**Who needs it and why**
- A marine research group builds and runs its own survey gear, two sets a year.
- It needs a buoyant, unpropelled body that is towed close above the deep seabed and carries sonars.
- A drag chain on the ship's cable, some tens of metres ahead, sets the height. Chain and swivels are ship's gear.

**Duty**
- Seawater to 3,000 m, near 2 °C; sun on deck.
- Towed at up to 2.5 knots, with up to 8.9 kN in the cable.
- If it snags, it must part from the cable at 40 to 50 kN, surface by itself and be findable without cable power.
- Net buoyancy: at least 80 kg.
- The cable may lead straight ahead, straight down or anywhere between, and 50° to either side.

**Instruments already chosen**
- Two side-scan arrays, 600 x 78 x 74 mm, 11 kg each, looking 20° to 30° below horizontal.
- Three profiler projectors, 150 mm diameter, 170 mm high, 14 kg each, looking down.
- One hydrophone array, 480 x 130 x 56 mm, 7 kg, looking down.
- One tracking transponder, 112 mm diameter, with a clear view upward.
- One emergency pinger, 60 mm diameter, 280 mm long.

**Ship interfaces**
- Armoured coaxial tow cable, 17.3 mm diameter, 8,500 m long. It supplies 300 V DC, 300 W at most, and must return all sonar data live.
- One crane hook with a 3.25 tonne shackle, 27 mm between its jaws. Proof load 39 kN; the pull may lean 20° forward or aft.
- Deck cradle: 4.7 m long, 1.1 m wide. Nothing may hang below the hull at the tail.
- Mass in air: 800 kg at most.

**Service**
- The electronics must come out on deck without splitting the hull.

# The design

**What the sea and the ship ask**

At 3,000 m the pressure is 30 MPa; I design dry housings for 1.25 times that, 37.5 MPa. Drag is small: at 2.5 knots (1.29 m/s), a 0.77 m hull with an assumed drag coefficient of 0.3 pulls ½ × 1,025 × 1.29² × 0.466 × 0.3 = 120 N. So a half-round nose and a straight cone will do, and snagging and lifting size the structure. On the hook, 716 kg of body (estimated) and 9.0 kN of trapped water make 16 kN. The 39 kN proof load is 2.4 times that.

**Floating at 3,000 m**

1. *The hull floods; foam floats it.* A dry aluminium hull of 385 mm radius needs about 37.5 × 385 / 240 = 60 mm of wall. Over 2.5 m that weighs some 900 kg, above the whole limit. Instead, syntactic foam of 510 kg/m³ fills the upper hull. An estimated 301 kg is 590 litres, and lifts 590 × (1.025 − 0.51) = 304 kg.

2. *Only the electronics stay dry.* Two hard-anodised 6061-T6 tubes, 214 mm outside and 170 mm inside, hold them. At the liner grooves (211 mm) the bore sees 2 × 37.5 × 105.5² / (105.5² − 85²) = 214 MPa, against a yield of 240. Each end cap has two O-rings. The junction box is oil-filled and pressure-balanced, so it needs no pressure wall.

**A skin that shrinks round a frame that doesn't**

3. *Skin of 9.5 mm ASA sheet.* Glass laminate moves less, but is much denser than seawater and would use up foam. ASA almost floats. Its price is 0.48 % shrinkage at depth. I therefore screw it to one hoop, at station 1279, and let it slide elsewhere. At the arrays' far end it moves (3182 − 1279) × 0.0048 = 9.1 mm; openings there have 12 mm lengthwise. Sun on deck swells it an estimated 0.29 %, or 5.5 mm there. Frames and foam stand 2.5 mm inside it, for 1.8 mm of radial shrinkage.

4. *Welded aluminium frame.* Ring frames and saddles of 12 mm 5052 plate sit on four 40 mm square tubes. Lift, tow and all instruments but the transponder load this frame, not the skin.

5. *Three fins, one upright.* A fin pointing down, with the same 563 mm tip radius, would hang 178 mm below the keel. The lower pair at 30° reaches only 288 mm below the axis, inside the hull's 385. The fins are 15 mm HDPE.

**One hook**

6. *A rigid bar instead of a sling.* A sling between posts 1,125 mm apart, with its apex 200 mm up, would pull 19.5 / sin 19.6° = 58 kN in each leg. A bar loads the posts mainly along their length. Its bending moment is 39 kN × 1,125 / 4 = 11.0 kN m, which gives 154 MPa at the web's foot, with the 44 mm boss hole deducted. The boss is pressed in, so no weld softens that spot.

7. *A swinging bail.* Its 22 mm rod enters the shackle's 27 mm jaw. It swings 39.8° each way before a cross bar lands on the chord, which also keeps it up for the hook. The pull's lean of 20° and the hull's dip of 13° need 33°; a cross bar 15 mm lower would stop it at 27.5°. Four braces carry the fore-and-aft pull to the side rails. Each post has one M20 bolt at 150 N m: about 150 / (0.2 × 0.020) = 37.5 kN of preload, against 19.5 kN of lift.

**Letting go before anything breaks**

8. *Tow from the belly.* A nose tow would pull 1.7 m ahead of the lifting point; station 3060 is 0.62 m ahead, so a downward cable tips the body less.

9. *Three pivots.* Roll gives 59.8° each way, pitch 90.9° and the grip's pin 91.1°. All run wet in bronze bushes.

10. *The grip's pin is the weak link.* It is hollow phosphor bronze with two necks, 15.1 mm outside and 12 mm inside: 2 × 66 mm² × 335 MPa = 44.2 kN. A solid 9.2 mm neck has the same area but little more than a third of the bending strength. In the pitch pivot the pin would let go too soon: with the cable ahead and 50° aside, sin 50° × cos 59.8° = 0.39 of the pull acts along that pivot, 100 mm out. Of necks 30.5 mm apart, one can then shear at 22.1 / (0.39 × 100 / 30.5 + 0.46) = 13 kN. The grip's pin stays square to the pull.

11. *A 70 mm stem.* At release, a forward pull acts 128 mm below the sleeve: 44.2 kN × 128 mm / 33,670 mm³ = 168 MPa, under 316's 205. A plain 42 mm stem would see 778 MPa. The stem ends in an M42 thread. A sleeve passes its load to a 120 x 80 x 10 mm keel, and four 4 mm shear plates carry it up to the side rails.

**Sight lines and signals**

12. The arrays look out through windows at 26°. Projectors and hydrophone bolt to belly decks. The transponder stands on four rods, its sensing head above the lifting bar's caps.

13. Two side-scan channels at 10 kS/s and the hydrophone at 40 kS/s, 12 bits each, make 720 kbit/s, or 900 with framing. A 1.5 Mbit/s line modem rated for 10 km of coax carries them. A 200 W converter makes 48 V from the cable's 300 V.

14. The tow lead hangs in a bight, to follow the joint's swing, and ends in a plug that pulls apart once the pin shears. Inside, 10 mm moulded leads run through rubber combs and clips.

**How two a year are made**

- Skin: formed in four pieces, so that each fits the router, then trimmed and drilled in jigs.
- Frame: laser-cut plate and sawn tube, welded in a jig and painted. Slots have 0.15 mm a side, to be dressed to the tubes.
- Tow joint: turned and milled 316, with bushes and shear pin turned from bronze.
- Bail: bent soft from 42CrMo4, welded, hardened, galvanised.
- Housings: turned, then hard-anodised; the 0.2 mm spigot play leaves room for the coating.
- Rubber: laser-cut sheet.
- Bought: foam modules, sonars, transponder, pinger, cable grip, connectors, modem, converter, anodes, lead trim plates.

**Order of assembly and service**

1. Weld the frame; fit anodes, trim, pinger, hydrophone and projectors.
2. Fit lower fairing, arrays and belly yoke.
3. Fit the filled junction box, leads, combs and tested housings.
4. Bolt in the foam; close the upper fairing and cones; add the fins.
5. Fit the hatch's three foam slabs, hatch, mast, lifting bar, bail and tow joint.

For service, the hatch and slabs come out beside the bar. To lift out a housing, the bar comes off with two bolts. The longer housing is 612 mm over its fittings; the hatch ledge leaves 626 mm.

**Check against the brief**

- Depth 3,000 m: tube wall met by calculation, 214 of 240 MPa; closed housings to be pressure-tested.
- Seawater: the frame is painted, the housings are hard-anodised, and four zinc anodes guard them; the anodes' life is still to be worked out.
- 2.5 knots: steadiness to be tested.
- Working pull 8.9 kN: 67 of 335 MPa in the shear pin's necks, as the pull stays square to it; their fatigue life, with the notch, must be worked out before release, and side leads tested.
- Release at 40 to 50 kN: missed on the farthest side lead, and when a fin snags (below). The shear pin itself lets go at a calculated 44.2 kN; to be tested on each lot of bar, and with a side lead. With the cable ahead and 50° aside, the plain 25 mm pin in the pitch pivot then takes 44.2 × (0.39 × 100 / 30.5 + 0.46) = 77 kN on one side, 157 MPa of shear where 316 yields at about 0.58 × 205 = 119: that pivot must be made stronger, and the roll stops worked out for the same pull.
- Surfacing: to be tested by shearing a pin under water, with the breakaway plug connected.
- Findable without cable power: pinger and transponder have their own batteries, and the transponder a flasher; to be tested by cutting the power.
- Buoyancy 80 kg: estimated 103 kg; to be weighed in water.
- Cable angles: the pivots allow 59.8° in roll, 90.9° in pitch and 91.1° at the grip; the tow lead's slack is to be tried over that range.
- Array tilt: met, 26° where 20° to 30° is asked. Projectors and hydrophone look down through the 9.5 mm skin: loss to be tested. Transponder's view upward: open but for a guard of 6 mm wire, its 24 mm crown and a 28 mm eye; range to be tested.
- Live data: 900 of the modem's 1,500 kbit/s, over 8.5 of its 10 km; to be tested on the full cable.
- Power: the converter gives 200 W, and the cable 300 W at most. The loads' sum and the voltage lost in 8.5 km of coax aren't shown; both must be worked out before release.
- Proof lift 39 kN: bar 154 of 240 MPa at its foot and about 95 of 115 beside its welds, pin 162 of 205, bail an estimated 370 of 830; to be proof-loaded.
- Lean 20°: the bail swings 39.8°, which leaves 19.8° for the hull's own dip, enough for the 13° estimated below at 0.15 m/s, but not for a fast hoist; strength at that lean to be proof-loaded. Shackle: met, 22 mm in 27.
- Cradle: met, 4.21 of 4.7 m long and 0.98 of 1.1 m wide, with the fins above the keel line.
- Mass 800 kg: estimated 716 kg; to be weighed.
- Electronics out without splitting the hull: to be tried, with 14 mm to spare.

**What I trade away**

- A tow cheek reaches an estimated 197 of 205 MPa at 44.2 kN, so strong bronze would use up the margin: at the 50 kN allowed it would see 223, and the pitch pin 217. This stays open; the cheeks must be made thicker, and the pitch pivot stronger, as above.
- If a fin snags, skin screws and hoop fail before the pin. The fins' bolts must shear first, at a load to be worked out. May the body then stay on its cable?
- The tail drains slowly: an estimated 13° of dip at a hoist of 0.15 m/s, and more when faster. Lift it out no faster than that. The lower cone needs more drain area, worked out to keep the dip under 19.8° at the crane's own speed.
- The breakaway plug is awkward to reach, through a flood hole or with the starboard housing out.

**Side pulls, thin cheeks, snagged fins and a slow tail**

The model that follows doesn't yet have the stronger pitch pivot with its roll stops, thicker tow cheeks, weaker fin bolts or larger drains. All four hold up its release. The fin bolts also wait for the group's answer, and the drains for the crane's speed.

design.py (build123d, millimetres) builds the pieces and their assembly, and ends with product, the parts list, where each made piece names the folder of its shop programs. Its other words: bodies: what moves as one, the first standing still; joins: how the copies of a body hold; joints: a tree, each at 0 in the pose drawn; stops: copies that meet at the end of a range; cables: drawn only; order: each copy with the way it comes from, and how far; show: about six seconds of the product at work; stands: false if it is held, hung or bolted down; mounted: what a wall, door or bench holds; carries: the load of its use; yearly: how many are made in a year; spec: the ratings, loads, sizes and flows of such a product; drives: what moves each axis. Part 1 of 4:

FILE: design.py
"""Deep-tow survey body: buoyant, free-flooding, unpropelled, rated to 3000 m.

The hull's coordinates: x from the tail's tip to the nose, z up from the hull's axis.
Angles round the hull run from the starboard seam (0) over the top (90) to the port seam (180).
"""

import functools
import math

from build123d import *


AXIS_Z = 829  # the hull's axis above the tip of the cable grip, as it hangs from the crane

# It is screwed to the hoop alone, and slides on the other frames. Against them, 300 bar and 2 C shrink it 0.48 %
# (9.2 mm at the arrays, 1.8 mm in radius), and the sun swells it 0.29 %
HULL_R, SKIN = 385, 9.5  # 3/8 inch sheet
SKIN_GAP, SKIN_PLAY, SKIN_SLIDE = 2.5, 5, 12  # its room over frame and foam, and across and along what passes through it
CUSHION_T, CUSHION_WRAP = 4, 350  # closed-cell strips centre it, and are crushed thin at depth
NOSE_X = 3785  # centre of the half-round nose
CREASE_X, CREASE_R = 1245, 30  # where the tail cone begins
CONE_ANGLE, TIP_R = 16.5, 30
FLANGE, FLANGE_ROOT_R = 28, 9  # the seam
JOINT_X, JOINT_GAP = 1279, 1  # the cone is parted from the body, which then fits the router
FLOOD_UPPER = [(1347, 34, 80), (1692, 52, 80), (3046, 52, 80), (3860, 23, 86)]  # station, angle from the seam, diameter
FLOOD_LOWER = [(1520, 52, 80), (1938, 52, 80), (2320, 39, 80), (3040, 39, 80)]
FLOOD_CONE_UPPER = [(353, 34, 64), (767, 53, 70)]
FLOOD_CONE_LOWER = [(1116, angle, 80) for angle in (15, 46)]
CONE_DRAINS = [(280, 180, 70), (520, 240, 120), (790, 240, 150), (1070, 260, 150)]  # station, length, width: slots between the lower fins empty the tail
SEAM_SCREW_OUT = 18  # from the skin; a full hull pulls 1 kN a screw with prying, 9 MPa under its flange
SEAM_CONE_X = [130 + 180 * k for k in range(7)]
SEAM_BODY_X = [1320 + 140 * k for k in range(17)]
BLANK_LOWER, BLANK_CONE = [(3235, 24), (3235, 28), (3268, 22)], [(712, 47)]  # screws close the holes for the jigs that aim arrays and fin
SKIN_SCREW_ANGLES = range(9, 90, 18)  # flush, painted screws into the hoop
DRAIN_X, DRAIN_D = (1400, 2380, 3315), 40  # they empty the bilge
RUB_X, RUB_IN, RUB_OUT, RUB_T = 3660, FLANGE_ROOT_R, 33, 12  # rub strips above and below the nose's seam
RUB_SCREW_X, RUB_SCREW_ANGLES = 3685, range(-80, 81, 20)
RUB_HOLE_D, RUB_SLEEVE_D, RUB_SLEEVE_WALL, RUB_SLEEVE_L = 11.8, 12, 2.5, 11.5  # the screws clamp the seam through sleeves

# Hatch, deck cover and mast base
HATCH_X, HATCH_L, HATCH_ANGLE, HATCH_CORNER, HATCH_GAP = 2410, 690, 60, 6, 2  # its angle counts from the top
HATCH_SCREW_PITCH, HATCH_SCREW_STEP, HATCH_SCREW_ROWS = 165, 19.25, (5, 7)
HATCH_EYE_X = 235  # from the hatch's middle
LEDGE_LAP, LEDGE_W = 25, 32  # of the skin's own sheet, so that both shrink alike
MAST_X, COVER_X = 1580, 3430
COVER_L, COVER_ANGLE, COVER_T, COVER_CORNER, PAD_T = 240, 17, 4, 10, 3
COVER_SCREW_X, COVER_SCREW_ANGLE, HAND_HOLE_D = 100, 14, 90

# Side-scan arrays
ARRAY_X, ARRAY_L, ARRAY_W, ARRAY_H, ARRAY_DIP = 2882, 600, 78, 74, 26
ARRAY_FACE_R, WINDOW, WINDOW_CORNER = 384, (ARRAY_L + 2 * SKIN_SLIDE, ARRAY_W + 2 * SKIN_PLAY), 6
ARRAY_SCREW_X, ARRAY_GLAND_X = (-260, 0, 260), -195

# Fins
FIN_ANGLES = (90, -30, 210)
FIN_T, FIN_EDGE_R, FIN_CORNER_R = 15, 5, 6
FIN_AFT_X, FIN_TIP_X, FIN_TIP_R, FIN_FORE_X, FIN_ROOT_R, FIN_LIFT = 20, 968, 563, 1254, 36, 1.5
BRACKET_L, BRACKET_H, BRACKET_T, BRACKET_BEND_R, BRACKET_CORNER = 110, 118, 6, 9, 6
BRACKET_AFT, BRACKET_FORE = (378, 15, 38), (965, 7, 55)  # station, droop of the foot, width of the foot
BRACKET_BOLT_X, BRACKET_BOLT_Z = 32, 80

# Lifting bar and bail: rated 15.7 kN, as the hull leaves the water full, and proved at 39 kN, a snatch of 2.5 g. That gives 155 MPa at the
# web's unwelded foot (yield 240), 95 MPa beside the welds (115), 160 MPa in the pin (205) and 370 MPa in the tempered, galvanised bail (830)
POST_X = (1875, 3000)
BAR_X, BAR_L = sum(POST_X) / 2, POST_X[1] - POST_X[0]
POST, POST_WALL, POST_CORNER, POST_FOOT_Z, POST_TOP_Z, POST_CAP_T = 50, 5, 4, 368, 565, 15
POST_HOLE, POST_HOLE_CORNER = (POST + 2 * SKIN_SLIDE, POST + 2 * SKIN_PLAY), 6
POST_VENT_D, POST_VENT_Z = 6, 12  # lets the post flood
CHORD_W, CHORD_H, WEB_T, WEB_H = 50, 30, 30, 100
BAIL_Z, BAIL_LEAN = POST_TOP_Z - CHORD_H - WEB_H / 2, 4
BAIL_ROD, BAIL_R, BAIL_H, BAIL_BEND_R, BAIL_TAPER = 22, 52, 222, 33, 15
BAIL_EYE_D, BAIL_EYE_W, BAIL_FLANGE, BOSS_D = 50, 24, (42, 2), 44  # flanged acetal bushes part the zinc from the stainless pin; 13 MPa at the rated lift
BAIL_STOP_D, BAIL_STOP_H = 12, 112  # the cross bar lands on the chord, and keeps the bail up for the hook

# Transponder mast
MAST_ROD_D, MAST_ROD_AT, MAST_Z, ROD_PLAY = 12, 64, 560, 0.2
MAST_PLATE, MAST_PLATE_T = 154, 25
MAST_CABLE_D, PAD_CABLE_D = 34, 20  # the rubber pad keeps the lead off the steel
BEACON_D, BEACON_H, BEACON_HEAD_D, BEACON_HEAD_H, BEACON_HEAD_R, BEACON_PCD = 112, 80, 84, 124, 24, 100
CAGE_R, CAGE_WIRE, CAGE_BEND_R, CAGE_H, CAGE_RING_Z, CAGE_FOOT_D, CAGE_FOOT_T = 66, 6, 42, 108, 49, 148, 3
CROWN_D, CROWN_T = 24, 8

# Tow joint: roll, pitch and yaw pivots
# Pulled straight ahead until the shear pin lets go, annealed 316 (yield 205 MPa) has 170 MPa in the stem, 176 in the roll pin,
# 192 in the pitch pin, and 197 in a cheek that takes the thrust on the rim of its bush. The roll bushes bear 18 MPa at the rated pull.
TOW_X, TOW_LEAN = 3060, 24
PIN_D, ROLL_PIN_D, PIN_PLAY, PIN_HEAD, PIN_HEAD_T, PIN_END = 25, 35, 0.15, 5, 5, 9
PIN_WASHER = {PIN_D: (25, 44, 4), ROLL_PIN_D: (35, 52, 6)}  # ISO 7089 M24, DIN 1440
SPLIT_PIN = {PIN_D: (6.3, 5.8, 40), ROLL_PIN_D: (8, 7.5, 56)}  # ISO 1234: hole, wire, length
SHEAR_NECK_D, SHEAR_NECK_W, SHEAR_BORE = 15.1, 2, 12
EYE_R, EYE_W, EYE_PLAY, BUSH_D, BUSH_PRESS = 26, 30, 0.5, 30, 0.08
FORK_W = 2 * EYE_R
ROLL_R, ROLL_W, ROLL_CHEEK, ROLL_BUSH_D, ROLL_BUSH_L, ROLL_FLANGE = 32, 64, 30, 41, 22, (52, 3)
ROLL_GAP = ROLL_W + 2 * (ROLL_FLANGE[1] + EYE_PLAY)
ROLL_FORK = ROLL_GAP + 2 * ROLL_CHEEK
CHEEK_ROOT, CHEEK_TAPER = 88, 25
LINK_L, LINK_WING, LINK_ROLL = 60, 16, 58
YOKE_L, YOKE_BASE = 100, 72
STEM_D, STEM_L, THREAD_D, THREAD_PITCH, THREAD_L, THREAD_RELIEF = 70, 168, 42, 4.5, 48, (35.5, 9)
COLLAR_D, COLLAR_T, YOKE_DROP = 160, 28, 62  # the drop runs from the collar's seat to the pivot
COLLAR_CHAMFER, EDGE_BREAK = 0.5, 0.3  # on the collar's lower rim, and on the fork's milled edges
TOW_WASHER_T, NUT_WASHER_T, TOW_DOWEL_R, SLEEVE_D, SLEEVE_L, SLEEVE_Z = 6, 12, 41.5, 96, 108, -386
SLEEVE_PLAY = 0.6  # as bored: the sleeve closes when it is welded into the keel, and is then painted
GRIP_D, GRIP_L, GRIP_BASE, GRIP_COLLAR, GRIP_BOOT = 48, 170, 42, (56, 22), 70
GRIP_OUTLET = (-150, 135, -45, 70)  # its height, tilt, bearing and length
TOW_CABLE_D = 17.3  # 0.68 inch armoured coaxial cable

# Frame: its slots are dressed to the tubes in the welding jig
FRAME_R, FRAME_T, FRAME_RIM, FRAME_WEB, FRAME_CORNER, FIT = HULL_R - SKIN - SKIN_GAP, 12, 52, 110, 30, 0.15
FRAME_WINDOW, FRAME_WINDOW_Z = (400, 195), -157.5
NOSE_FRAME_X, SADDLE_X, GUSSET_X = 3705, (2200, 2540), 2745
HOOP_W, HOOP_T, HOOP_SCREW_X = 50, 10, 13
RAIL, RAIL_WALL, RAIL_CORNER, RAIL_FLOOD_D, LIMBER_R = 40, 4, 4, 24, 22
SIDE_RAIL, KEEL_RAIL = (336, -40), (132, -306)
RAIL_X = (JOINT_X + FRAME_T / 2, NOSE_FRAME_X - FRAME_T / 2)
DECK_Z, DECK_W, DECK_T = KEEL_RAIL[1] + RAIL / 2, 284, 10
KEEL_W, KEEL_H, KEEL_WALL, KEEL_CORNER, KEEL_X = 120, 80, 10, 10, (SADDLE_X[1] + FRAME_T / 2, 3135)  # 95 MPa as the shear pin lets go
KEEL_Z = DECK_Z - KEEL_H / 2
BLOCK, BLOCK_SPIGOT, BLOCK_SPIGOT_H, BLOCK_THREAD = (50, 100, 66), 38.5, 8, 56
BRACE_D, BRACE_HEAD, BRACE_FOOT = 25, (27, 335), (338, 2)  # they take the crane's fore-and-aft pull down to the side rails: 24 MPa at 25 kN
BRACE_X = [(POST_X[0] + BLOCK[0] / 2, SADDLE_X[0] - FRAME_T / 2), (POST_X[1] - BLOCK[0] / 2, SADDLE_X[1] + FRAME_T / 2)]
SHEAR_PLATE_L, SHEAR_PLATE_T, SHEAR_PLATE_HOLE_D = 290, 4, 140  # they take the tow's pull from the keel rails up to the side rails
SHEAR_PLATE_X, SHEAR_PLATE_OFFSET = ((POST_X[0] + SADDLE_X[0]) / 2, sum(SADDLE_X) / 2), 12  # their edges stand off the rails' middles, to clear the housings
BACKING_W, BACKING_T, GLAND_HOLE_D = 80, 10, 30
GUSSET_R, GUSSET_ANGLE = 262, 42
ANODE_D, ANODE_T, ANODE_AT = 76, 25, (255, -85)

# Buoyancy: syntactic foam for 3000 m, bolted to the frame in blocks that lift out by hand
FOAM_DENSITY = 0.51e-3  # grams in a cubic millimetre
FOAM_R, FOAM_PITCH, FOAM_T, FOAM_THIN, FOAM_CORNER = FRAME_R, 175, 174, 130, 12
FOAM_SEAT_Z, FOAM_KEEL_Y, FOAM_KEEL_Z = SIDE_RAIL[1] + RAIL / 2, 300, -88
FOAM_X, FOAM_THIN_X, FOAM_BRACED_X = (COVER_X - FOAM_PITCH, COVER_X + FOAM_PITCH), (3102,), (1969, 2884)
FOAM_VENT_X, FOAM_WELL_X = (MAST_X - FOAM_PITCH, MAST_X + FOAM_PITCH), (MAST_X, COVER_X)
FOAM_VENT_W, FOAM_VENT_DEPTH, FOAM_VENT_L, FOAM_BRACE_ROOM = 84, 70, 75, 17
FOAM_HOLE_D, FOAM_WELL_D, FOAM_GRIP, FOAM_THREAD = 11, 28, 50, 22  # a bolt's hole, its counterbore, and the foam under its washer
RIVET_NUT_HOLE, RIVET_NUT_HEAD, RIVET_NUT_L, RIVET_NUT_THREAD = 11, (16, 1.5), 19, 8
END_FOAM_GRIP, END_FOAM_BOLT_R, END_FOAM_ANGLES = 56, 338, (10, 55)
NOSE_FOAM_X = NOSE_X - SKIN_SLIDE - 2  # its dome stands aft of the skin's
TAIL_FOAM_L, TAIL_FOAM_R, TAIL_FOAM_NOTCH = 145, FRAME_R - HOOP_T - SKIN_GAP, (100, 124)
HATCH_FOAM_L, HATCH_FOAM_Y, HATCH_FOAM_BOLT_Y = 600, (88, 90, 295), (55, 190)  # three slabs, which lift out beside the bar
HATCH_FOAM_GRIP, HATCH_FOAM_GROOVE, HAND_GRIP_D, HAND_GRIP_Z = 100, (44, 16), 50, 260

# Pressure housings: 214 MPa in the wall at 1.25 times the depth rating
HOUSING_X, HOUSING_Y, HOUSING_Z = 2390, 132, -160
TUBE_D, TUBE_BORE, TUBE_L = 214, 170, 480  # as long as the lathe takes
SEAT_D, SEAT_L, SEAT_LEAD = 172, 32, (1, 3)
CAP_T, SPIGOT_L, SPIGOT_PLAY, CAP_PCD, CAP_SCREWS = 22, 28, 0.2, 194, 6  # the spigot's play leaves room for the hard coat on it and in the seat
ORING, GROOVE_D, GROOVE_W, GROOVE_AT = (165, 4), 165.6, 4.8, (9, 19)
PORT_D, PORT_PITCH, PORT_DRILL, PORT_THREAD, PORT_R = 11.11, 1.27, 9.9, 28, 52  # 7/16-20 UNF
PORT_ANGLES = (0, 45, 90, 135, 180)
EARTH_CAP, EARTH_SADDLE, EARTH_MAIN, EARTH_THREAD, EARTH_WIRE_D = (0, -60), (215, -274), (-325, -110), 12, 3.6
KEY_D, KEY_L, KEY_DEPTH, KEY_HOLE_D, CAP_EYE_THREAD = 8, 40, 14, 8.5, 12  # a pin drops into the keel rail, and holds the roll to 0.1 degree
LINER_T, LINER_W, LINER_SQUEEZE, LINER_WRAP = 3, 24, 0.5, 350
LINER_SEAT_D, LINER_SEAT_W = 211, 24.5  # the liners lie in grooves, and locate the tubes lengthwise
SADDLE_R, SADDLE_FLARE = LINER_SEAT_D / 2 + LINER_T - LINER_SQUEEZE, 2  # the top 30 degrees stand off the liner
CLAMP_T, CLAMP_WALL, CLAMP_GAP, CLAMP_EAR, CLAMP_BOLT_Y, CLAMP_END_Y, CLAMP_CORNER = 20, 20, 3, 55, 260, 274, 6
CLAMP_PAD_Y, CLAMP_TOP = (35, 215), FOAM_SEAT_Z - HOUSING_Z  # the hatch's foam is bolted to two pads
COMB, COMB_Z, COMB_PITCH, COMB_CORNER, COMB_SLIT, COMB_SCREW_Y = (144, 30), -270, 16, 8, 6, 60
LEAD_WINDOW = (96, 28)  # it passes a plug once the comb is off
SADDLE_EAR_Y, SADDLE_EAR_Z, SADDLE_THREAD = 300, 35, 18
LEAD_D, TOW_LEAD_D, WIRE_D, CORE_D = 10, 16, 3, 1.6
BREAKAWAY_R, BREAKAWAY_STEM, BREAKAWAY_L, PLUG_L, GLAND_D, GLAND_L = 340, 16, 56, 78, 22, 40

# Card chassis and boards
TRAY_L, TRAY_W, TRAY_T, TRAY_Z, TRAY_SIDE, TRAY_BEND_R = 404, 136, 2, -25, 18, 2.5
TRAY_TAB_W, TRAY_TAB_H, TRAY_SCREW_Y, TRAY_SCREW_Z, TRAY_SETBACK = 52, 34, 14, -2, 10
TRAY_WIRE_D, TRAY_WIRE_AT, GROMMET = 16, [(202, -48), (202, 48)], (12, 21, 2)
DISC_T, DISC_PLAY, DISC_HOLE_D, DISC_HOLE_Z = 8, 1.2, 40, 48
BOARD_L, BOARD_W, BOARD_T, BOARD_CORNER, BOARD_HOLE_IN, BOARD_LIFT = 150, 110, 1.6, 3, 5, 8
BOARD_X, MODEM_X, MODULE_SCREW_X = (110, 294), 214, 22
CONVERTER, MODEM, ATTITUDE, TRANSFORMER = (117, 56, 13), (80, 60, 22), (66, 50, 26), (76, 64, 38)

# Sonars and junction box
PROJECTOR_X, PROJECTOR_D, PROJECTOR_H, PROJECTOR_DROP = (3220, 3410, 3600), 150, 170, 66
PROJECTOR_FLANGE_D, PROJECTOR_FLANGE_T, PROJECTOR_PCD = 186, 12, 168
BELLY_X = (3120, RAIL_X[1])
HYDROPHONE_X, HYDROPHONE, HYDROPHONE_SCREW, HYDROPHONE_GLAND_X = 1580, (480, 130, 56), (150, 45), 200
BAFFLE_DECK_L, BAFFLE, BAFFLE_HOLE_D = 520, (500, 190, 20), 20
CLIP_X, CLIP_Y = (1450, 1730), -118
JUNCTION_X, JUNCTION, JUNCTION_ROOM_D, JUNCTION_FLOOR, JUNCTION_CORNER = 2825, (150, 150, 70), 108, 12, 8
JUNCTION_PORT_Y, JUNCTION_PORT_Z, JUNCTION_PORT_L, JUNCTION_DECK_L = (-38, 0, 38), 42, 45, 150
JUNCTION_BOLT_AT, JUNCTION_WELL_D, JUNCTION_FOOT = 62, 14, 14  # four screws of its own hold it down, clear of the lid
LID_D, LID_T, LID_PCD, LID_SCREWS, LID_THREAD = 148, 12, 136, 8, 15
LID_RING, LID_GROOVE_W, LID_GROOVE_DEPTH = (116, 4), 5.4, 3.1  # squeezed 0.9 mm, of which depth and cold take 0.06
COMPENSATOR, COMPENSATOR_STUD, COMPENSATOR_PITCH = (64, 82), 20, 1.5  # 100 ml of stroke; heat and pressure move the 0.53 litres of oil by 36
OIL_PLUG_D, OIL_PLUG_L, OIL_PLUG_Y, PLUG_SEAL = 6, 16, 44, (6.7, 10, 1)  # two screws on bonded seals: one fills, one bleeds
STRIP, STRIP_PITCH, STRIP_SCREW_Y, STRIP_BORE, STRIP_BORE_Z, STRIP_FOOT = (16.5, 47, 13), 8, 16, 2.8, 4, 6.4
PINGER_D, PINGER_L, PINGER_Z = 60, 280, 110
PINGER_CLAMP, PINGER_CLAMP_Z, PINGER_SLIT, PINGER_BOLT_Y = (80, 108, 20), (50, 170), 2, 42
TRIM, TRIM_PLATES, TRIM_Z, TRIM_BOLT_Y, TRIM_RISE = (40, 280, 110), 3, -280, 60, 25  # they level the body in the water and on the hook

# Screws: clearance holes, coarse pitches and countersinks to ISO 273, 261 and 10642
CLEAR = {2.5: 2.7, 3: 3.4, 4: 4.5, 5: 5.5, 6: 6.6, 8: 9, 10: 11, 20: 21}
PITCH = {2.5: 0.45, 3: 0.5, 4: 0.7, 5: 0.8, 6: 1, 8: 1.25, 10: 1.5, 20: 2.5}
COUNTERSINK = {6: 13.44}
WASHER = {5: (5.3, 10, 1), 6: (6.4, 12, 1.6), 8: (8.4, 16, 1.6), 20: (21, 37, 3)}  # ISO 7089
LARGE_WASHER = {6: (6.4, 18, 1.6), 8: (8.4, 24, 2)}  # ISO 7093
SERRATED_WASHER = (6.4, 11, 0.7)  # DIN 6798 A, M6
HEAVY_WASHER = {8: (8.4, 21, 4), 10: (10.5, 25, 4)}  # DIN 7349
INSERT_D, INSERT_L = 7, 8
BASE = (Align.CENTER, Align.CENTER, Align.MIN)
HUNG = (Align.CENTER, Align.CENTER, Align.MAX)
OVER = Rot(180, 0, 0)


def sin(degrees):
    return math.sin(math.radians(degrees))


def cos(degrees):
    return math.cos(math.radians(degrees))


def tan(degrees):
    return math.tan(math.radians(degrees))


def skin_at(x):
    """The hull's radius at a station, and the skin's slope there."""
    if x < CREASE_X:
        return HULL_R - (CREASE_X - x) * tan(CONE_ANGLE), CONE_ANGLE
    slope = -math.degrees(math.asin(max(x - NOSE_X, 0) / HULL_R))
    return HULL_R * cos(slope), slope


def around(angle, radius, x=0):
    """A place on a circle round the hull's axis, its z pointing outward."""
    return Rot(90 - angle, 0, 0) * Pos(x, 0, radius)


def on_skin(x, angle):
    radius, slope = skin_at(x)
    return around(angle, radius, x) * Rot(0, -slope, 0)


def both(*angles):
    """These angles on the starboard and on the port side."""
    return [side for angle in angles for side in (angle, 180 - angle)]


def corners(x, y):
    return [(sx * x, sy * y) for sx in (-1, 1) for sy in (-1, 1)]


def circle_of(diameter, count, start=0):
    return [(diameter / 2 * cos(start + 360 * k / count), diameter / 2 * sin(start + 360 * k / count)) for k in range(count)]


def seam_screw(x, side):
    radius, slope = skin_at(x)
    return Pos(x, side * (radius + SEAM_SCREW_OUT / cos(slope)), SKIN)


def brace_ends(bay, side):
    """The middles of a brace's cuts, on the lift block and on the saddle's ear."""
    return [Vector(x, side * y, z) for x, (y, z) in zip(BRACE_X[bay], (BRACE_HEAD, BRACE_FOOT))]


def bracket_foot(bracket):
    """The angle from the fin at which a bracket's foot touches the cone, and the bolt's distance from the heel."""
    station, droop, _ = bracket
    angle = math.degrees(math.asin(sin(droop) / cos(CONE_ANGLE)))
    return angle, (skin_at(station)[0] * sin(angle) - FIN_T / 2) / cos(droop)


def bracket_heel(bracket):
    """The heel of a bracket on the starboard side of an upright fin."""
    angle, reach = bracket_foot(bracket)
    bolt = on_skin(bracket[0], 90 - angle)
    normal = bolt.z_axis.direction
    up = Vector(normal.X, 0, normal.Z).normalized()
    heel = bolt.position + (Vector(0, cos(bracket[1]), 0) + up * sin(bracket[1])) * reach
    return Plane(heel, x_dir=up.cross(Vector(0, 1, 0)), z_dir=up).location


def bracket_bolts(fin_angles):
    return [on_skin(b[0], fin + side * bracket_foot(b)[0]) for fin in fin_angles for b in (BRACKET_AFT, BRACKET_FORE) for side in (-1, 1)]


# Places that two or more pieces share
SEAM_CONE = [seam_screw(x, side) for x in SEAM_CONE_X for side in (-1, 1)]
SEAM_BODY = [seam_screw(x, side) for x in SEAM_BODY_X for side in (-1, 1)]
SEAM_NOSE = [seam_screw(RUB_SCREW_X, side) for side in (-1, 1)] + [Pos(NOSE_X, 0, SKIN) * Rot(0, 0, a) * Pos(HULL_R + SEAM_SCREW_OUT, 0) for a in RUB_SCREW_ANGLES]
CONE_SCREWS = [on_skin(JOINT_X - HOOP_SCREW_X, a) for a in both(*SKIN_SCREW_ANGLES)]
BODY_SCREWS = [on_skin(JOINT_X + HOOP_SCREW_X, a) for a in both(*SKIN_SCREW_ANGLES)]
KEEL_HOLES, SLEEVE_HOLE_D = [(on_skin(x, 90), DRAIN_D) for x in DRAIN_X], SLEEVE_D + 2 * SKIN_SLIDE
LOWER_BLANKS, CONE_BLANKS = ([on_skin(x, a) for x, angle in rows for a in both(angle)] for rows in (BLANK_LOWER, BLANK_CONE))
HATCH_SCREWS = [around(90 + (j - HATCH_SCREW_ROWS[1] // 2) * HATCH_SCREW_STEP, HULL_R, (i - HATCH_SCREW_ROWS[0] // 2) * HATCH_SCREW_PITCH)
                for i in range(HATCH_SCREW_ROWS[0]) for j in range(HATCH_SCREW_ROWS[1])
                if i in (0, HATCH_SCREW_ROWS[0] - 1) or j in (0, HATCH_SCREW_ROWS[1] - 1)]
HATCH_EYES = [Pos(side * HATCH_EYE_X, 0, HULL_R) for side in (-1, 1)]
COVER_SCREWS = [around(90 + a, HULL_R, x) for x, a in corners(COVER_SCREW_X, COVER_SCREW_ANGLE)]
COVER_INSERTS = [Pos(x, 0, 0) * place for x in (MAST_X, COVER_X) for place in COVER_SCREWS]
FIN_BOLTS = [bracket_heel(b) * Pos(x, 0, BRACKET_BOLT_Z) * Rot(-90, 0, 0) for b in (BRACKET_AFT, BRACKET_FORE) for x in (-BRACKET_BOLT_X, BRACKET_BOLT_X)]
MAST_RODS = corners(MAST_ROD_AT, MAST_ROD_AT)
MAST_FOOT_Z = math.ceil(math.sqrt((HULL_R + PAD_T) ** 2 - (MAST_ROD_AT - MAST_ROD_D / 2) ** 2))
RAILS = [(side * y, z) for y, z in (SIDE_RAIL, KEEL_RAIL) for side in (-1, 1)]
FOAM_BOLT_X = sorted(FOAM_X + FOAM_THIN_X + FOAM_BRACED_X + FOAM_VENT_X + FOAM_WELL_X)
END_FOAM_BOLTS = [(END_FOAM_BOLT_R * cos(a), END_FOAM_BOLT_R * sin(a)) for a in both(*END_FOAM_ANGLES)]
HATCH_FOAM_BOLTS = [side * y for y in HATCH_FOAM_BOLT_Y for side in (-1, 1)]
KEY_X = HOUSING_X - TUBE_L / 2 - CAP_T / 2
CAP_TOP, CAP_BOTTOM = (Pos(0, side * TUBE_D / 2, -CAP_T / 2) * Rot(-side * 90, 0, 0) for side in (1, -1))
CAP_HOLES, JACK_HOLES = circle_of(CAP_PCD, CAP_SCREWS), circle_of(CAP_PCD, 2, 180 / CAP_SCREWS)
EARTH_HOLES = [(side * EARTH_SADDLE[0], EARTH_SADDLE[1]) for side in (-1, 1)] + [EARTH_MAIN]
COMB_SCREWS = [(side * COMB_SCREW_Y, COMB_Z) for side in (-1, 1)]
PORTS, VALVE_PORTS = [(PORT_R * cos(a), PORT_R * sin(a)) for a in PORT_ANGLES], [(0, PORT_R)]
BOARD_HOLES = corners(BOARD_L / 2 - BOARD_HOLE_IN, BOARD_W / 2 - BOARD_HOLE_IN)
JUNCTION_BOLTS, LID_HOLES = corners(JUNCTION_BOLT_AT, JUNCTION_BOLT_AT), circle_of(LID_PCD, LID_SCREWS, 180 / LID_SCREWS)
OIL_PLUGS = [(0, side * OIL_PLUG_Y) for side in (-1, 1)]
JUNCTION_PORTS = [Pos(side * JUNCTION[0] / 2, y, JUNCTION_PORT_Z) * Rot(0, side * 90, 0) for side in (-1, 1) for y in JUNCTION_PORT_Y]
PROJECTOR_HOLES = circle_of(PROJECTOR_PCD, 4, 45)
BREAKAWAY_AT = (-BREAKAWAY_R * cos(FLOOD_LOWER[2][1]), -BREAKAWAY_R * sin(FLOOD_LOWER[2][1]))
COMB_WAYS = [k * COMB_PITCH for k in range(-2, 3)]
BAIL_BOSS_L = 2 * (BAIL_R - EYE_PLAY) - BAIL_EYE_W
BAIL_GRIP = 2 * (BAIL_R + BAIL_FLANGE[1] + EYE_PLAY) + BAIL_EYE_W


# ---------------------------------------------------------------- shapes that several pieces share

@functools.cache
def blind_thread(d, depth):
    """A tapped hole down from z = 0, over its deeper pilot hole."""
    with BuildPart() as hole:
        Cylinder(d / 2, depth, align=HUNG)
        Cylinder((d - PITCH[d]) / 2, depth + 3 * PITCH[d], align=HUNG)
    return hole.part


def curved_plate(inner_r, thickness, length, angle, corner):
    """A plate rolled about X, reaching angle to each side of the top."""
    with BuildPart() as plate:
        with BuildSketch(Plane(Plane.XZ.origin, x_dir=(1, 0, 0), z_dir=(0, -cos(angle), sin(angle)))):
            with Locations((0, inner_r + thickness / 2)):
                Rectangle(length, thickness)
        revolve(axis=Axis.X, revolution_arc=2 * angle)
        if corner:
            fillet([e for e in plate.edges().filter_by(GeomType.LINE) if abs(e.length - thickness) < 1e-3], corner)
    return plate.part


def box_tube(width, height, wall, corner, length):
    """A stock hollow section along z, from z = 0."""
    with BuildPart() as tube:
        with BuildSketch():
            RectangleRounded(width, height, corner)
            Rectangle(width - 2 * wall, height - 2 * wall, mode=Mode.SUBTRACT)
        extrude(amount=length)
    return tube.part


def turned(*profile):
    """A solid about z from its (radius, z) profile."""
    with BuildPart() as part:
        with BuildSketch(Plane.XZ):
            Polygon(*profile, align=None)
        revolve(axis=Axis.Z)
    return part.part


def ring_profile(outer, bore, length, edge=0.5, stock=0):
    """A bush or washer from z = 0, all four edges chamfered; stock is left on the bore's diameter for grinding."""
    a, b, more = bore / 2, outer / 2, stock / 2
    return [(a + edge, 0), (b - edge, 0), (b, edge), (b, length - edge), (b - edge, length), (a + edge, length), (a - more, length - edge - more), (a - more, edge + more)]


def flanged_profile(outer, bore, length, flange, edge=0.5):
    """A bush whose flange seats on z = 0, with its shank above."""
    a, b, c, t = bore / 2, outer / 2, flange[0] / 2, flange[1]
    return [(a + edge, -t), (c - edge, -t), (c, edge - t), (c, 0), (b, 0), (b, length - edge), (b - edge, length), (a + edge, length), (a, length - edge), (a, edge - t)]


# ---------------------------------------------------------------- fairing

def seam_section(inset, floor, reach):
    """A quarter of the hull's section, inset from the skin, running out into a flange whose top is at floor."""
    radius = HULL_R - inset
    with BuildSketch() as section:
        Circle(radius)
        Rectangle(reach, radius, align=Align.MIN, mode=Mode.INTERSECT)
        with Locations((0, -SKIN)):
            Rectangle(reach, floor + SKIN, align=Align.MIN)
        root = min(section.vertices(), key=lambda v: math.hypot(v.X - radius, v.Y - floor))
        fillet(root, FLANGE_ROOT_R + inset)
    return section.sketch


@functools.cache
def body_form(inset, floor, reach, start):
    """The parallel body and the nose, from station start, on their flange."""
    section = seam_section(inset, floor, reach)
    with BuildPart() as form:
        with BuildSketch(Plane.YZ.offset(start)):
            add(section)
            mirror(about=Plane.YZ)
        extrude(amount=NOSE_X - start)
        with BuildSketch(Plane.YZ.offset(NOSE_X)):
            add(section)
        revolve(axis=Axis((NOSE_X, 0, 0), (0, 0, -1)), revolution_arc=180)
    return form.part


def cone_outline(inset, end):
    """Half of the tail cone's plan, inset from the skin, up to station end."""
    centre = CREASE_X - (HULL_R - TIP_R / cos(CONE_ANGLE)) / tan(CONE_ANGLE)
    tip, radius = TIP_R - inset, HULL_R - inset
    tangent = (centre - tip * sin(CONE_ANGLE), tip * cos(CONE_ANGLE))
    crease = (CREASE_X + inset * tan(CONE_ANGLE / 2), radius)
    with BuildSketch() as outline:
        with BuildLine():
            RadiusArc((centre - tip, 0), tangent, tip)
            Polyline(tangent, crease, (end, radius), (end, 0), (centre - tip, 0))
        make_face()
        fillet(outline.vertices().sort_by_distance(crease)[0], CREASE_R - inset)
    return outline.sketch


@functools.cache
def cone_form(inset, floor, end):
    """The tail cone on a plate whose top is at floor."""
    with BuildPart() as form:
        with BuildSketch():
            add(cone_outline(inset, end))
        revolve(axis=Axis.X, revolution_arc=180)
        with Locations((end, 0, -SKIN)):
            Box(end + 2 * FLANGE, 2 * (HULL_R + 2 * FLANGE), floor + SKIN, align=(Align.MAX, Align.CENTER, Align.MIN))
        plate = form.faces().filter_by(Plane.XY).sort_by(Axis.Z)[-1]
        root = [e for e in plate.edges() if 0 < e.center().X < end - 1 and abs(e.center().Y) < HULL_R + FLANGE]
        fillet(root, FLANGE_ROOT_R + inset)
    return form.part


@functools.cache
def body_half():
    with BuildPart() as half:
        add(body_form(0, SKIN, HULL_R + FLANGE, JOINT_X + JOINT_GAP / 2))
        add(body_form(SKIN, 0, HULL_R + 2 * FLANGE, CREASE_X), mode=Mode.SUBTRACT)
        with Locations(*BODY_SCREWS):
            CounterSinkHole(CLEAR[6] / 2, COUNTERSINK[6] / 2, 2 * SKIN, 90)
        with Locations(*SEAM_BODY, *SEAM_NOSE):
            Hole(CLEAR[6] / 2, 2 * SKIN)
    return half.part


@functools.cache
def cone_half():
    end = JOINT_X - JOINT_GAP / 2
    with BuildPart() as half:
        with BuildSketch():
            add(cone_outline(-FLANGE, end))
            mirror(about=Plane.XZ)
        extrude(amount=HULL_R + SKIN)
        add(cone_form(0, SKIN, end + SKIN), mode=Mode.INTERSECT)
        add(cone_form(SKIN, 0, end + 2 * FLANGE), mode=Mode.SUBTRACT)
        with Locations(*CONE_SCREWS):
            CounterSinkHole(CLEAR[6] / 2, COUNTERSINK[6] / 2, 2 * SKIN, 90)
        with Locations(*SEAM_CONE):
            Hole(CLEAR[6] / 2, 1.2 * SKIN)
    return half.part


def flood_holes(rows):
    return [(on_skin(x, a), d) for x, angle, d in rows for a in both(angle)]


LOWER_FAIRING_HOLES = flood_holes(FLOOD_LOWER) + KEEL_HOLES + [(place, CLEAR[6]) for place in LOWER_BLANKS]
UPPER_CONE_HOLES = flood_holes(FLOOD_CONE_UPPER) + [(place, CLEAR[8]) for place in bracket_bolts([90])] + [(place, CLEAR[6]) for place in CONE_BLANKS]
LOWER_CONE_HOLES = flood_holes(FLOOD_CONE_LOWER) + [(place, CLEAR[8]) for place in bracket_bolts(both(-FIN_ANGLES[1]))]


def make_upper_fairing():
    with BuildPart() as fairing:
        add(body_half())
        for place, d in flood_holes(FLOOD_UPPER) + [(on_skin(x, 90), HAND_HOLE_D) for x in (MAST_X, COVER_X)]:
            with Locations(place):
                Hole(d / 2, 2 * SKIN)
        with Locations((HATCH_X, 0, 0)):
            add(curved_plate(HULL_R - 2 * SKIN, 3 * SKIN, HATCH_L, HATCH_ANGLE, HATCH_CORNER), mode=Mode.SUBTRACT)
        with BuildSketch(Plane.XY.offset(HULL_R)):
            with Locations(*[(x, 0) for x in POST_X]):
                RectangleRounded(*POST_HOLE, POST_HOLE_CORNER)
        extrude(amount=-2 * SKIN, mode=Mode.SUBTRACT)
        with Locations(*COVER_INSERTS):
            Hole(INSERT_D / 2, 2 * SKIN)
    return fairing.part


def make_lower_fairing():
    """Lies keel up, as it is formed."""
    with BuildPart() as fairing:
        add(body_half())
        for place, d in LOWER_FAIRING_HOLES + [(on_skin(TOW_X, 90), SLEEVE_HOLE_D)]:
            with Locations(place):
                Hole(d / 2, 2 * SKIN)
        for angle in both(ARRAY_DIP):
            with BuildSketch(on_skin(ARRAY_X, angle)):
                RectangleRounded(*WINDOW, WINDOW_CORNER)
            extrude(amount=2 * SKIN, both=True, mode=Mode.SUBTRACT)
    return fairing.part


def make_upper_cone():
    with BuildPart() as cone:
        add(cone_half())
        for place, d in UPPER_CONE_HOLES:
            with Locations(place):
                Hole(d / 2, 2 * SKIN)
    return cone.part


def make_lower_cone():
    """Lies keel up, as it is formed."""
    with BuildPart() as cone:
        add(cone_half())
        for place, d in LOWER_CONE_HOLES:
            with Locations(place):
                Hole(d / 2, 2 * SKIN)
        for x, length, width in CONE_DRAINS:
            with BuildSketch(on_skin(x, 90)):
                SlotOverall(length, width)
            extrude(amount=3 * SKIN, both=True, mode=Mode.SUBTRACT)
    return cone.part


def make_rub_strip():
    with BuildPart() as strip:
        with BuildSketch() as plan:
            with Locations((-NOSE_X, 0)):
                SlotCenterToCenter(2 * NOSE_X, 2 * (HULL_R + RUB_OUT))
                SlotCenterToCenter(2 * NOSE_X, 2 * (HULL_R + RUB_IN), mode=Mode.SUBTRACT)
            split(bisect_by=Plane.YZ.offset(RUB_X - NOSE_X))
            fillet(plan.vertices().group_by(Axis.X)[0], RUB_T / 2)
            with Locations(*[(p.position.X - NOSE_X, p.position.Y) for p in SEAM_NOSE]):
                Circle(RUB_HOLE_D / 2, mode=Mode.SUBTRACT)
        extrude(amount=RUB_T)
    return strip.part


def make_rub_sleeve():
    with BuildPart() as sleeve:
        Cylinder(RUB_SLEEVE_D / 2, RUB_SLEEVE_L, align=BASE)
        Hole(RUB_SLEEVE_D / 2 - RUB_SLEEVE_WALL)
    return sleeve.part


HATCH_PANEL = (HULL_R - SKIN, SKIN, HATCH_L - 2 * HATCH_GAP, HATCH_ANGLE - math.degrees(HATCH_GAP / HULL_R), HATCH_CORNER)
LEDGE_PANEL = (HULL_R - 2 * SKIN, SKIN, HATCH_L + 2 * LEDGE_LAP, HATCH_ANGLE + math.degrees(LEDGE_LAP / HULL_R), COVER_CORNER)
LEDGE_WINDOW = (HATCH_L - 2 * LEDGE_W, HATCH_ANGLE - math.degrees(LEDGE_W / HULL_R), COVER_CORNER)
PAD_PANEL = (HULL_R, PAD_T, COVER_L, COVER_ANGLE, COVER_CORNER)
COVER_PANEL = (HULL_R + PAD_T, COVER_T, COVER_L, COVER_ANGLE, COVER_CORNER)


def make_hatch():
    with BuildPart() as hatch:
        add(curved_plate(*HATCH_PANEL))
        with Locations(*HATCH_SCREWS):
            CounterSinkHole(CLEAR[6] / 2, COUNTERSINK[6] / 2, 2 * SKIN, 90)
        with Locations(*HATCH_EYES):
            Hole(CLEAR[6] / 2, 2 * SKIN)
    return hatch.part


def make_hatch_ledge():
    with BuildPart() as ledge:
        add(curved_plate(*LEDGE_PANEL))
        add(curved_plate(HULL_R - 3 * SKIN, 3 * SKIN, *LEDGE_WINDOW), mode=Mode.SUBTRACT)
        with Locations(*HATCH_SCREWS):
            Hole(INSERT_D / 2, 3 * SKIN)
    return ledge.part


def make_hoop_cushion():
    with BuildPart() as cushion:
        add(curved_plate(FRAME_R, CUSHION_T, HOOP_W, CUSHION_WRAP / 2, 0))
        with Locations(*HOOP_SCREWS):
            Hole(CLEAR[8] / 2, 2 * CUSHION_T)
    return cushion.part


def make_nose_cushion():
    return curved_plate(FRAME_R, CUSHION_T, FRAME_T, CUSHION_WRAP / 2, 0)


def make_cover_pad():
    with BuildPart() as pad:
        add(curved_plate(*PAD_PANEL))
        with Locations(*COVER_SCREWS):
            Hole(CLEAR[6] / 2, SKIN)
        with Locations((0, 0, HULL_R)):
            Hole(PAD_CABLE_D / 2, SKIN)
    return pad.part


def make_deck_cover():
    with BuildPart() as cover:
        add(curved_plate(*COVER_PANEL))
        with Locations(*COVER_SCREWS):
            Hole(CLEAR[6] / 2, 2 * SKIN)
    return cover.part


# ---------------------------------------------------------------- fins

def make_fin():
    def root(x):
        return skin_at(0)[0] + x * tan(CONE_ANGLE) + FIN_LIFT

    heel_x = (FIN_ROOT_R - root(0)) / tan(CONE_ANGLE)
    with BuildPart() as fin:
        with BuildSketch(Plane.XZ) as plan:
            Polygon((FIN_AFT_X, FIN_ROOT_R), (heel_x, FIN_ROOT_R), (FIN_FORE_X, root(FIN_FORE_X)), (FIN_TIP_X, FIN_TIP_R), (FIN_AFT_X, FIN_TIP_R), align=None)
            fillet(plan.vertices(), FIN_CORNER_R)
        extrude(amount=FIN_T / 2, both=True)
        fillet(fin.faces().filter_by(Plane.XZ).edges(), FIN_EDGE_R)
        with Locations(*FIN_BOLTS):
            Hole(CLEAR[8] / 2, 2 * FIN_T)
    return fin.part


def foot_bolt(bracket):
    """The bolt's place on top of a bracket's foot."""
    return Rot(-bracket[1], 0, 0) * Pos(0, bracket_foot(bracket)[1], BRACKET_T)


def fin_bracket(bracket):
    """An angle with its heel on the origin: the leg lies on the fin at y = 0, the foot droops onto the cone."""
    _, droop, width = bracket
    toe, inner = Vector(width * cos(droop), -width * sin(droop)), (BRACKET_T, BRACKET_T * tan(45 - droop / 2))
    with BuildPart() as angle:
        with BuildSketch(Plane.YZ) as section:
            Polygon((0, 0), toe, toe + Vector(sin(droop), cos(droop)) * BRACKET_T, inner, (BRACKET_T, BRACKET_H), (0, BRACKET_H), align=None)
            fillet(section.vertices().sort_by_distance(inner)[0], BRACKET_BEND_R)
            fillet(section.vertices().sort_by_distance((0, 0))[0], BRACKET_BEND_R + BRACKET_T)
        extrude(amount=BRACKET_L / 2, both=True)
        fillet([e for e in angle.edges().filter_by(GeomType.LINE) if abs(e.length - BRACKET_T) < 1e-3], BRACKET_CORNER)
        with Locations(foot_bolt(bracket), *[Pos(x, 0, BRACKET_BOLT_Z) * Rot(90, 0, 0) for x in (-BRACKET_BOLT_X, BRACKET_BOLT_X)]):
            Hole(CLEAR[8] / 2, 2 * BRACKET_T)
    return angle.part


def make_aft_bracket():
    return fin_bracket(BRACKET_AFT)


def make_fore_bracket():
    return fin_bracket(BRACKET_FORE)


# ---------------------------------------------------------------- lifting bar and bail

SPAN = BAR_L - POST


def make_post():
    with BuildPart() as post:
        add(box_tube(POST, POST, POST_WALL, POST_CORNER, POST_TOP_Z - POST_FOOT_Z))
        with Locations(Pos(0, POST / 2, POST_VENT_Z) * Rot(-90, 0, 0)):
            Hole(POST_VENT_D / 2, 2 * POST_WALL)
    return post.part


def make_post_cap():
    with BuildPart() as cap:
        with BuildSketch():
            RectangleRounded(POST, POST, POST_CORNER)
            Circle(CLEAR[20] / 2, mode=Mode.SUBTRACT)
        extrude(amount=POST_CAP_T)
    return cap.part


def make_chord():
    with BuildPart() as chord:
        Box(SPAN, CHORD_W, CHORD_H)
    return chord.part


def make_web():
    with BuildPart() as web:
        Box(SPAN, WEB_H, WEB_T)
        Hole(BOSS_D / 2)
    return web.part


BOSS_PROFILE = ring_profile(BOSS_D + BUSH_PRESS, PIN_D, BAIL_BOSS_L, 1)
BAIL_EYE_PROFILE = ring_profile(BAIL_EYE_D, BUSH_D, BAIL_EYE_W)
BAIL_BUSH_PROFILE = flanged_profile(BUSH_D + BUSH_PRESS, PIN_D + PIN_PLAY, BAIL_EYE_W, BAIL_FLANGE)
BAIL_APEX = BAIL_H - BAIL_BEND_R + BAIL_BEND_R / sin(BAIL_TAPER)  # where the lines of the legs meet
BAIL_KNEE = BAIL_APEX - BAIL_R / tan(BAIL_TAPER)


def make_bail_boss():
    """It is pressed in, so that no weld softens the web at mid-span."""
    return turned(*BOSS_PROFILE)


def make_bail_eye():
    return turned(*BAIL_EYE_PROFILE)


def make_bail_bush():
    return turned(*BAIL_BUSH_PROFILE)


def make_bail():
    """A hairpin of rod that narrows above its cross bar, with the pivot on the origin."""
    with BuildPart() as bail:
        with BuildLine(Plane.YZ):
            FilletPolyline((-BAIL_R, BAIL_EYE_D / 2), (-BAIL_R, BAIL_KNEE), (0, BAIL_APEX), (BAIL_R, BAIL_KNEE), (BAIL_R, BAIL_EYE_D / 2), radius=BAIL_BEND_R)
        with BuildSketch(Plane.XY.offset(BAIL_EYE_D / 2)):
            with Locations((0, -BAIL_R)):
                Circle(BAIL_ROD / 2)
        sweep()
    return bail.part


def make_bail_stop():
    with BuildPart() as stop:
        Cylinder(BAIL_STOP_D / 2, 2 * BAIL_R - BAIL_ROD)
    return stop.part


# ---------------------------------------------------------------- transponder mast

MAST_ROD_L, MAST_ROD_THREAD = MAST_Z - MAST_FOOT_Z, 15
BEACON_SCREWS = circle_of(BEACON_PCD, 4, 45)
CAGE_Z = MAST_Z + MAST_PLATE_T


def make_mast_base():
    with BuildPart() as base:
        add(make_deck_cover())
        with Locations((0, 0, HULL_R)):
            Hole(MAST_CABLE_D / 2, 2 * SKIN)
            with Locations(*MAST_RODS):
                Hole((MAST_ROD_D + ROD_PLAY) / 2, 2 * SKIN)
    return base.part


def make_mast_rod():
    with BuildPart() as rod:
        Cylinder(MAST_ROD_D / 2, MAST_ROD_L, align=BASE)
        with Locations((0, 0, MAST_ROD_L)):
            add(blind_thread(6, MAST_ROD_THREAD), mode=Mode.SUBTRACT)
    return rod.part


def make_mast_plate():
    with BuildPart() as plate:
        with BuildSketch():
            RectangleRounded(MAST_PLATE, MAST_PLATE, MAST_PLATE / 2 - MAST_ROD_AT)
            Circle(BEACON_HEAD_D / 2 + 0.5, mode=Mode.SUBTRACT)
        extrude(amount=MAST_PLATE_T)
        with Locations(*MAST_RODS):
            Hole(CLEAR[6] / 2)
        with Locations(*BEACON_SCREWS):
            Hole(CLEAR[5] / 2)
    return plate.part


def make_cage_foot():
    with BuildPart() as foot:
        with BuildSketch():
            Circle(CAGE_FOOT_D / 2)
            Circle(BEACON_HEAD_D / 2 + 1, mode=Mode.SUBTRACT)
            with Locations(*BEACON_SCREWS):
                Circle(CLEAR[5] / 2, mode=Mode.SUBTRACT)
            with PolarLocations(CAGE_R, 4):
                Circle((CAGE_WIRE + ROD_PLAY) / 2, mode=Mode.SUBTRACT)
        extrude(amount=CAGE_FOOT_T)
    return foot.part


def make_cage_rib():
    with BuildPart() as rib:
        with BuildLine(Plane.XZ):
            FilletPolyline((CAGE_R, 0), (CAGE_R, CAGE_H), (CROWN_D / 2, CAGE_H), radius=CAGE_BEND_R)
        with BuildSketch():
            with Locations((CAGE_R, 0)):
                Circle(CAGE_WIRE / 2)
        sweep()
    return rib.part


def make_cage_ring():
    with BuildPart() as ring:
        Torus(CAGE_R + CAGE_WIRE, CAGE_WIRE / 2)
    return ring.part


CROWN_PROFILE = [(3, 0), (CROWN_D / 2 - 1, 0), (CROWN_D / 2, 1), (CROWN_D / 2, CROWN_T - 1), (CROWN_D / 2 - 1, CROWN_T), (3, CROWN_T)]


def make_cage_crown():
    return turned(*CROWN_PROFILE)


# ---------------------------------------------------------------- tow joint

THREAD_Z = STEM_L - THREAD_L
SHOULDER_Z = THREAD_Z - THREAD_RELIEF[1]
COLLAR_RIM = [(COLLAR_D / 2 - COLLAR_CHAMFER, -COLLAR_T), (COLLAR_D / 2, COLLAR_CHAMFER - COLLAR_T)]

STEM_PROFILE = [(0, -COLLAR_T), *COLLAR_RIM, (COLLAR_D / 2, -1), (COLLAR_D / 2 - 1, 0), (STEM_D / 2, 0), (STEM_D / 2, SHOULDER_Z - 1), (STEM_D / 2 - 1, SHOULDER_Z),
                (THREAD_RELIEF[0] / 2, SHOULDER_Z), (THREAD_RELIEF[0] / 2, THREAD_Z), (THREAD_D / 2, THREAD_Z), (THREAD_D / 2, STEM_L - 3), (THREAD_D / 2 - 3, STEM_L), (0, STEM_L)]
BUSH_PROFILE = ring_profile(BUSH_D + BUSH_PRESS, PIN_D, EYE_W)
ROLL_BUSH_PROFILE = flanged_profile(ROLL_BUSH_D + BUSH_PRESS, ROLL_PIN_D, ROLL_BUSH_L, ROLL_FLANGE)
TOW_WASHER_PROFILE = ring_profile(SLEEVE_D, STEM_D + 0.5, TOW_WASHER_T)
NUT_WASHER_PROFILE = ring_profile(SLEEVE_D, THREAD_D + 1, NUT_WASHER_T)
SLEEVE_PROFILE = ring_profile(SLEEVE_D, STEM_D + SLEEVE_PLAY, SLEEVE_L, 1)
DOWEL_D, DOWEL_L, DOWEL_DEPTH = 6, 20, 8
TOW_DOWELS = [(side * TOW_DOWEL_R, 0) for side in (-1, 1)]
WING = (ROLL_R * sin(LINK_ROLL) + LINK_WING * cos(LINK_ROLL), ROLL_R * cos(LINK_ROLL) - LINK_WING * sin(LINK_ROLL))
LINK_WAIST = EYE_R + EYE_PLAY - LINK_L
CHEEK_TOE = (ROLL_R * cos(CHEEK_TAPER), -ROLL_R * sin(CHEEK_TAPER))
CHEEK_HEEL = (CHEEK_ROOT / 2, CHEEK_TOE[1] + (CHEEK_ROOT / 2 - CHEEK_TOE[0]) / tan(CHEEK_TAPER))


def eye_outline(reach):
    """A round end on the origin, with parallel sides up to reach."""
    with BuildSketch() as outline:
        Circle(EYE_R)
        Rectangle(2 * EYE_R, reach, align=(Align.CENTER, Align.MIN))
    return outline.sketch


def make_belly_yoke():
    """The collar's seat is on z = 0, the stem above it; the pin lies along x."""
    root = YOKE_DROP - COLLAR_T
    with BuildPart() as yoke:
        add(turned(*STEM_PROFILE))
        with BuildSketch(Plane.YZ.shift_origin((0, 0, -YOKE_DROP))):
            with BuildLine():
                toe = CenterArc((0, 0), ROLL_R, 180 + CHEEK_TAPER, 180 - 2 * CHEEK_TAPER)
                Polyline(toe @ 1, CHEEK_HEEL, (CHEEK_ROOT / 2, root), (-CHEEK_ROOT / 2, root), (-CHEEK_HEEL[0], CHEEK_HEEL[1]), toe @ 0)
            make_face()
        extrude(amount=ROLL_FORK / 2, both=True)
        with Locations((0, 0, -YOKE_DROP + ROLL_R + EYE_PLAY)):
            Box(ROLL_GAP, COLLAR_D, COLLAR_D, align=HUNG, mode=Mode.SUBTRACT)
        with Locations(Pos(0, 0, -YOKE_DROP) * Rot(0, 90, 0)):
            Hole(ROLL_PIN_D / 2, COLLAR_D)
        with Locations(*TOW_DOWELS):
            Hole(DOWEL_D / 2, DOWEL_DEPTH)
    return yoke.part


def make_cross_link():
    """The roll pivot lies along x on the origin, the pitch pivot along y below it. Its wings stop the roll."""
    with BuildPart() as link:
        with BuildSketch(Plane.YZ):
            with BuildLine():
                crown = CenterArc((0, 0), ROLL_R, 90 - LINK_ROLL, 2 * LINK_ROLL)
                Polyline(crown @ 1, (-WING[0], WING[1]), (-WING[0], LINK_WAIST), (WING[0], LINK_WAIST), WING, crown @ 0)
            make_face()
        extrude(amount=ROLL_W / 2, both=True)
        with BuildSketch(Plane.XZ.shift_origin((0, 0, -LINK_L))):
            add(eye_outline(LINK_L + LINK_WAIST))
        extrude(amount=EYE_W / 2, both=True)
        with Locations(Rot(0, 90, 0)):
            Hole(ROLL_BUSH_D / 2, ROLL_W)
        with Locations(Pos(0, 0, -LINK_L) * Rot(90, 0, 0)):
            Hole(BUSH_D / 2, EYE_W)
    return link.part


def make_small_yoke():
    """A fork on the pitch pin. Its tongue stands square to it, so that the grip follows a side lead."""
    with BuildPart() as yoke:
        with BuildSketch(Plane.XZ * Rot(0, 0, 180)):
            add(eye_outline(YOKE_BASE))
        extrude(amount=FORK_W / 2, both=True)
        with BuildSketch(Plane.YZ.shift_origin((0, 0, -YOKE_L))):
            add(eye_outline(YOKE_L - YOKE_BASE))
        extrude(amount=EYE_W / 2, both=True)
        with Locations((0, 0, -EYE_R - EYE_PLAY)):
            Box(2 * FORK_W, EYE_W + 2 * EYE_PLAY, 2 * FORK_W, align=BASE, mode=Mode.SUBTRACT)
        with Locations(Rot(90, 0, 0)):
            Hole(PIN_D / 2, FORK_W)
        with Locations(Pos(0, 0, -YOKE_L) * Rot(0, 90, 0)):
            Hole(BUSH_D / 2, FORK_W)
    return yoke.part


def pin_hole_z(d, grip):
    """The split pin lies just behind the washer."""
    return grip + PIN_WASHER[d][2] + SPLIT_PIN[d][0] / 2


def pin_profile(d, grip, necks=()):
    """A headed pin; the head bears on z = 0."""
    r, head, end = (d - PIN_PLAY) / 2, d / 2 + PIN_HEAD, pin_hole_z(d, grip) + PIN_END
    grooves = [p for z in necks for p in ((r, z - SHEAR_NECK_W / 2), (SHEAR_NECK_D / 2, z - SHEAR_NECK_W / 2), (SHEAR_NECK_D / 2, z + SHEAR_NECK_W / 2), (r, z + SHEAR_NECK_W / 2))]
    return [(0, -PIN_HEAD_T), (head - 1, -PIN_HEAD_T), (head, 1 - PIN_HEAD_T), (head, 0), (r, 0), *grooves, (r, end - 2), (r - 1, end), (0, end)]


def headed_pin(d, grip, necks=(), bore=0):
    with BuildPart() as pin:
        add(turned(*pin_profile(d, grip, necks)))
        with Locations(Pos(0, 0, pin_hole_z(d, grip)) * Rot(90, 0, 0)):
            Hole(SPLIT_PIN[d][0] / 2)
        if bore:
            Hole(bore / 2)
    return pin.part


SHEAR_NECKS = [(FORK_W + side * (EYE_W + EYE_PLAY)) / 2 for side in (-1, 1)]


def make_roll_pin():
    return headed_pin(ROLL_PIN_D, ROLL_FORK)


def make_pivot_pin():
    return headed_pin(PIN_D, FORK_W)


def make_shear_pin():
    return headed_pin(PIN_D, FORK_W, SHEAR_NECKS, SHEAR_BORE)


def make_bail_pin():
    return headed_pin(PIN_D, BAIL_GRIP)


def make_pivot_bush():
    return turned(*BUSH_PROFILE)


def make_roll_bush():
    """Its flange takes the tow's thrust, and keeps link and cheek from galling."""
    return turned(*ROLL_BUSH_PROFILE)


def make_tow_washer():
    with BuildPart() as washer:
        add(turned(*TOW_WASHER_PROFILE))
        with Locations(*TOW_DOWELS):
            Hole(CLEAR[6] / 2)
    return washer.part


def make_nut_washer():
    return turned(*NUT_WASHER_PROFILE)


# ---------------------------------------------------------------- frame

HOOP_PANEL = (FRAME_R - HOOP_T, HOOP_T, HOOP_W)
HOOP_SCREWS = [around(a, FRAME_R, side * HOOP_SCREW_X) for a in both(*SKIN_SCREW_ANGLES, *(-a for a in SKIN_SCREW_ANGLES)) for side in (-1, 1)]
ANODE_HOLES = [(side * ANODE_AT[0], ANODE_AT[1]) for side in (-1, 1)]
PINGER_HOLES = [(side * PINGER_BOLT_Y, z) for z in PINGER_CLAMP_Z for side in (-1, 1)]
TRIM_HOLES = [(side * TRIM_BOLT_Y, TRIM_Z) for side in (-1, 1)]
CLAMP_BOLTS = (-CLAMP_BOLT_Y, 0, CLAMP_BOLT_Y)
ARRAY_ANGLES = both(-ARRAY_DIP)
ARRAY_BACK_R = ARRAY_FACE_R - ARRAY_H


def bulkhead(radius):
    """A ring frame's plate: a rim, a mast web and a cross beam round three windows."""
    with BuildSketch() as upper:
        Circle(radius - FRAME_RIM)
        with Locations((FRAME_WEB / 2, 0)):
            Rectangle(radius, radius, align=Align.MIN, mode=Mode.INTERSECT)
        fillet(upper.vertices(), FRAME_CORNER)
        mirror(about=Plane.YZ)
    with BuildSketch() as plate:
        Circle(radius)
        add(upper.sketch, mode=Mode.SUBTRACT)
        with Locations((0, FRAME_WINDOW_Z)):
            RectangleRounded(*FRAME_WINDOW, FRAME_CORNER, mode=Mode.SUBTRACT)
    return plate.sketch


def rail_holes():
    with BuildSketch() as holes:
        with Locations(*RAILS):
            RectangleRounded(RAIL + 2 * FIT, RAIL + 2 * FIT, RAIL_CORNER)
    return holes.sketch


def array_notches():
    with BuildSketch() as notches:
        with Locations(*[Rot(0, 0, 180 - a) * Pos(ARRAY_BACK_R - BACKING_T - FIT, 0) for a in ARRAY_ANGLES]):
            Rectangle(2 * ARRAY_H, BACKING_W + 2 * FIT, align=(Align.MIN, Align.CENTER))
    return notches.sketch
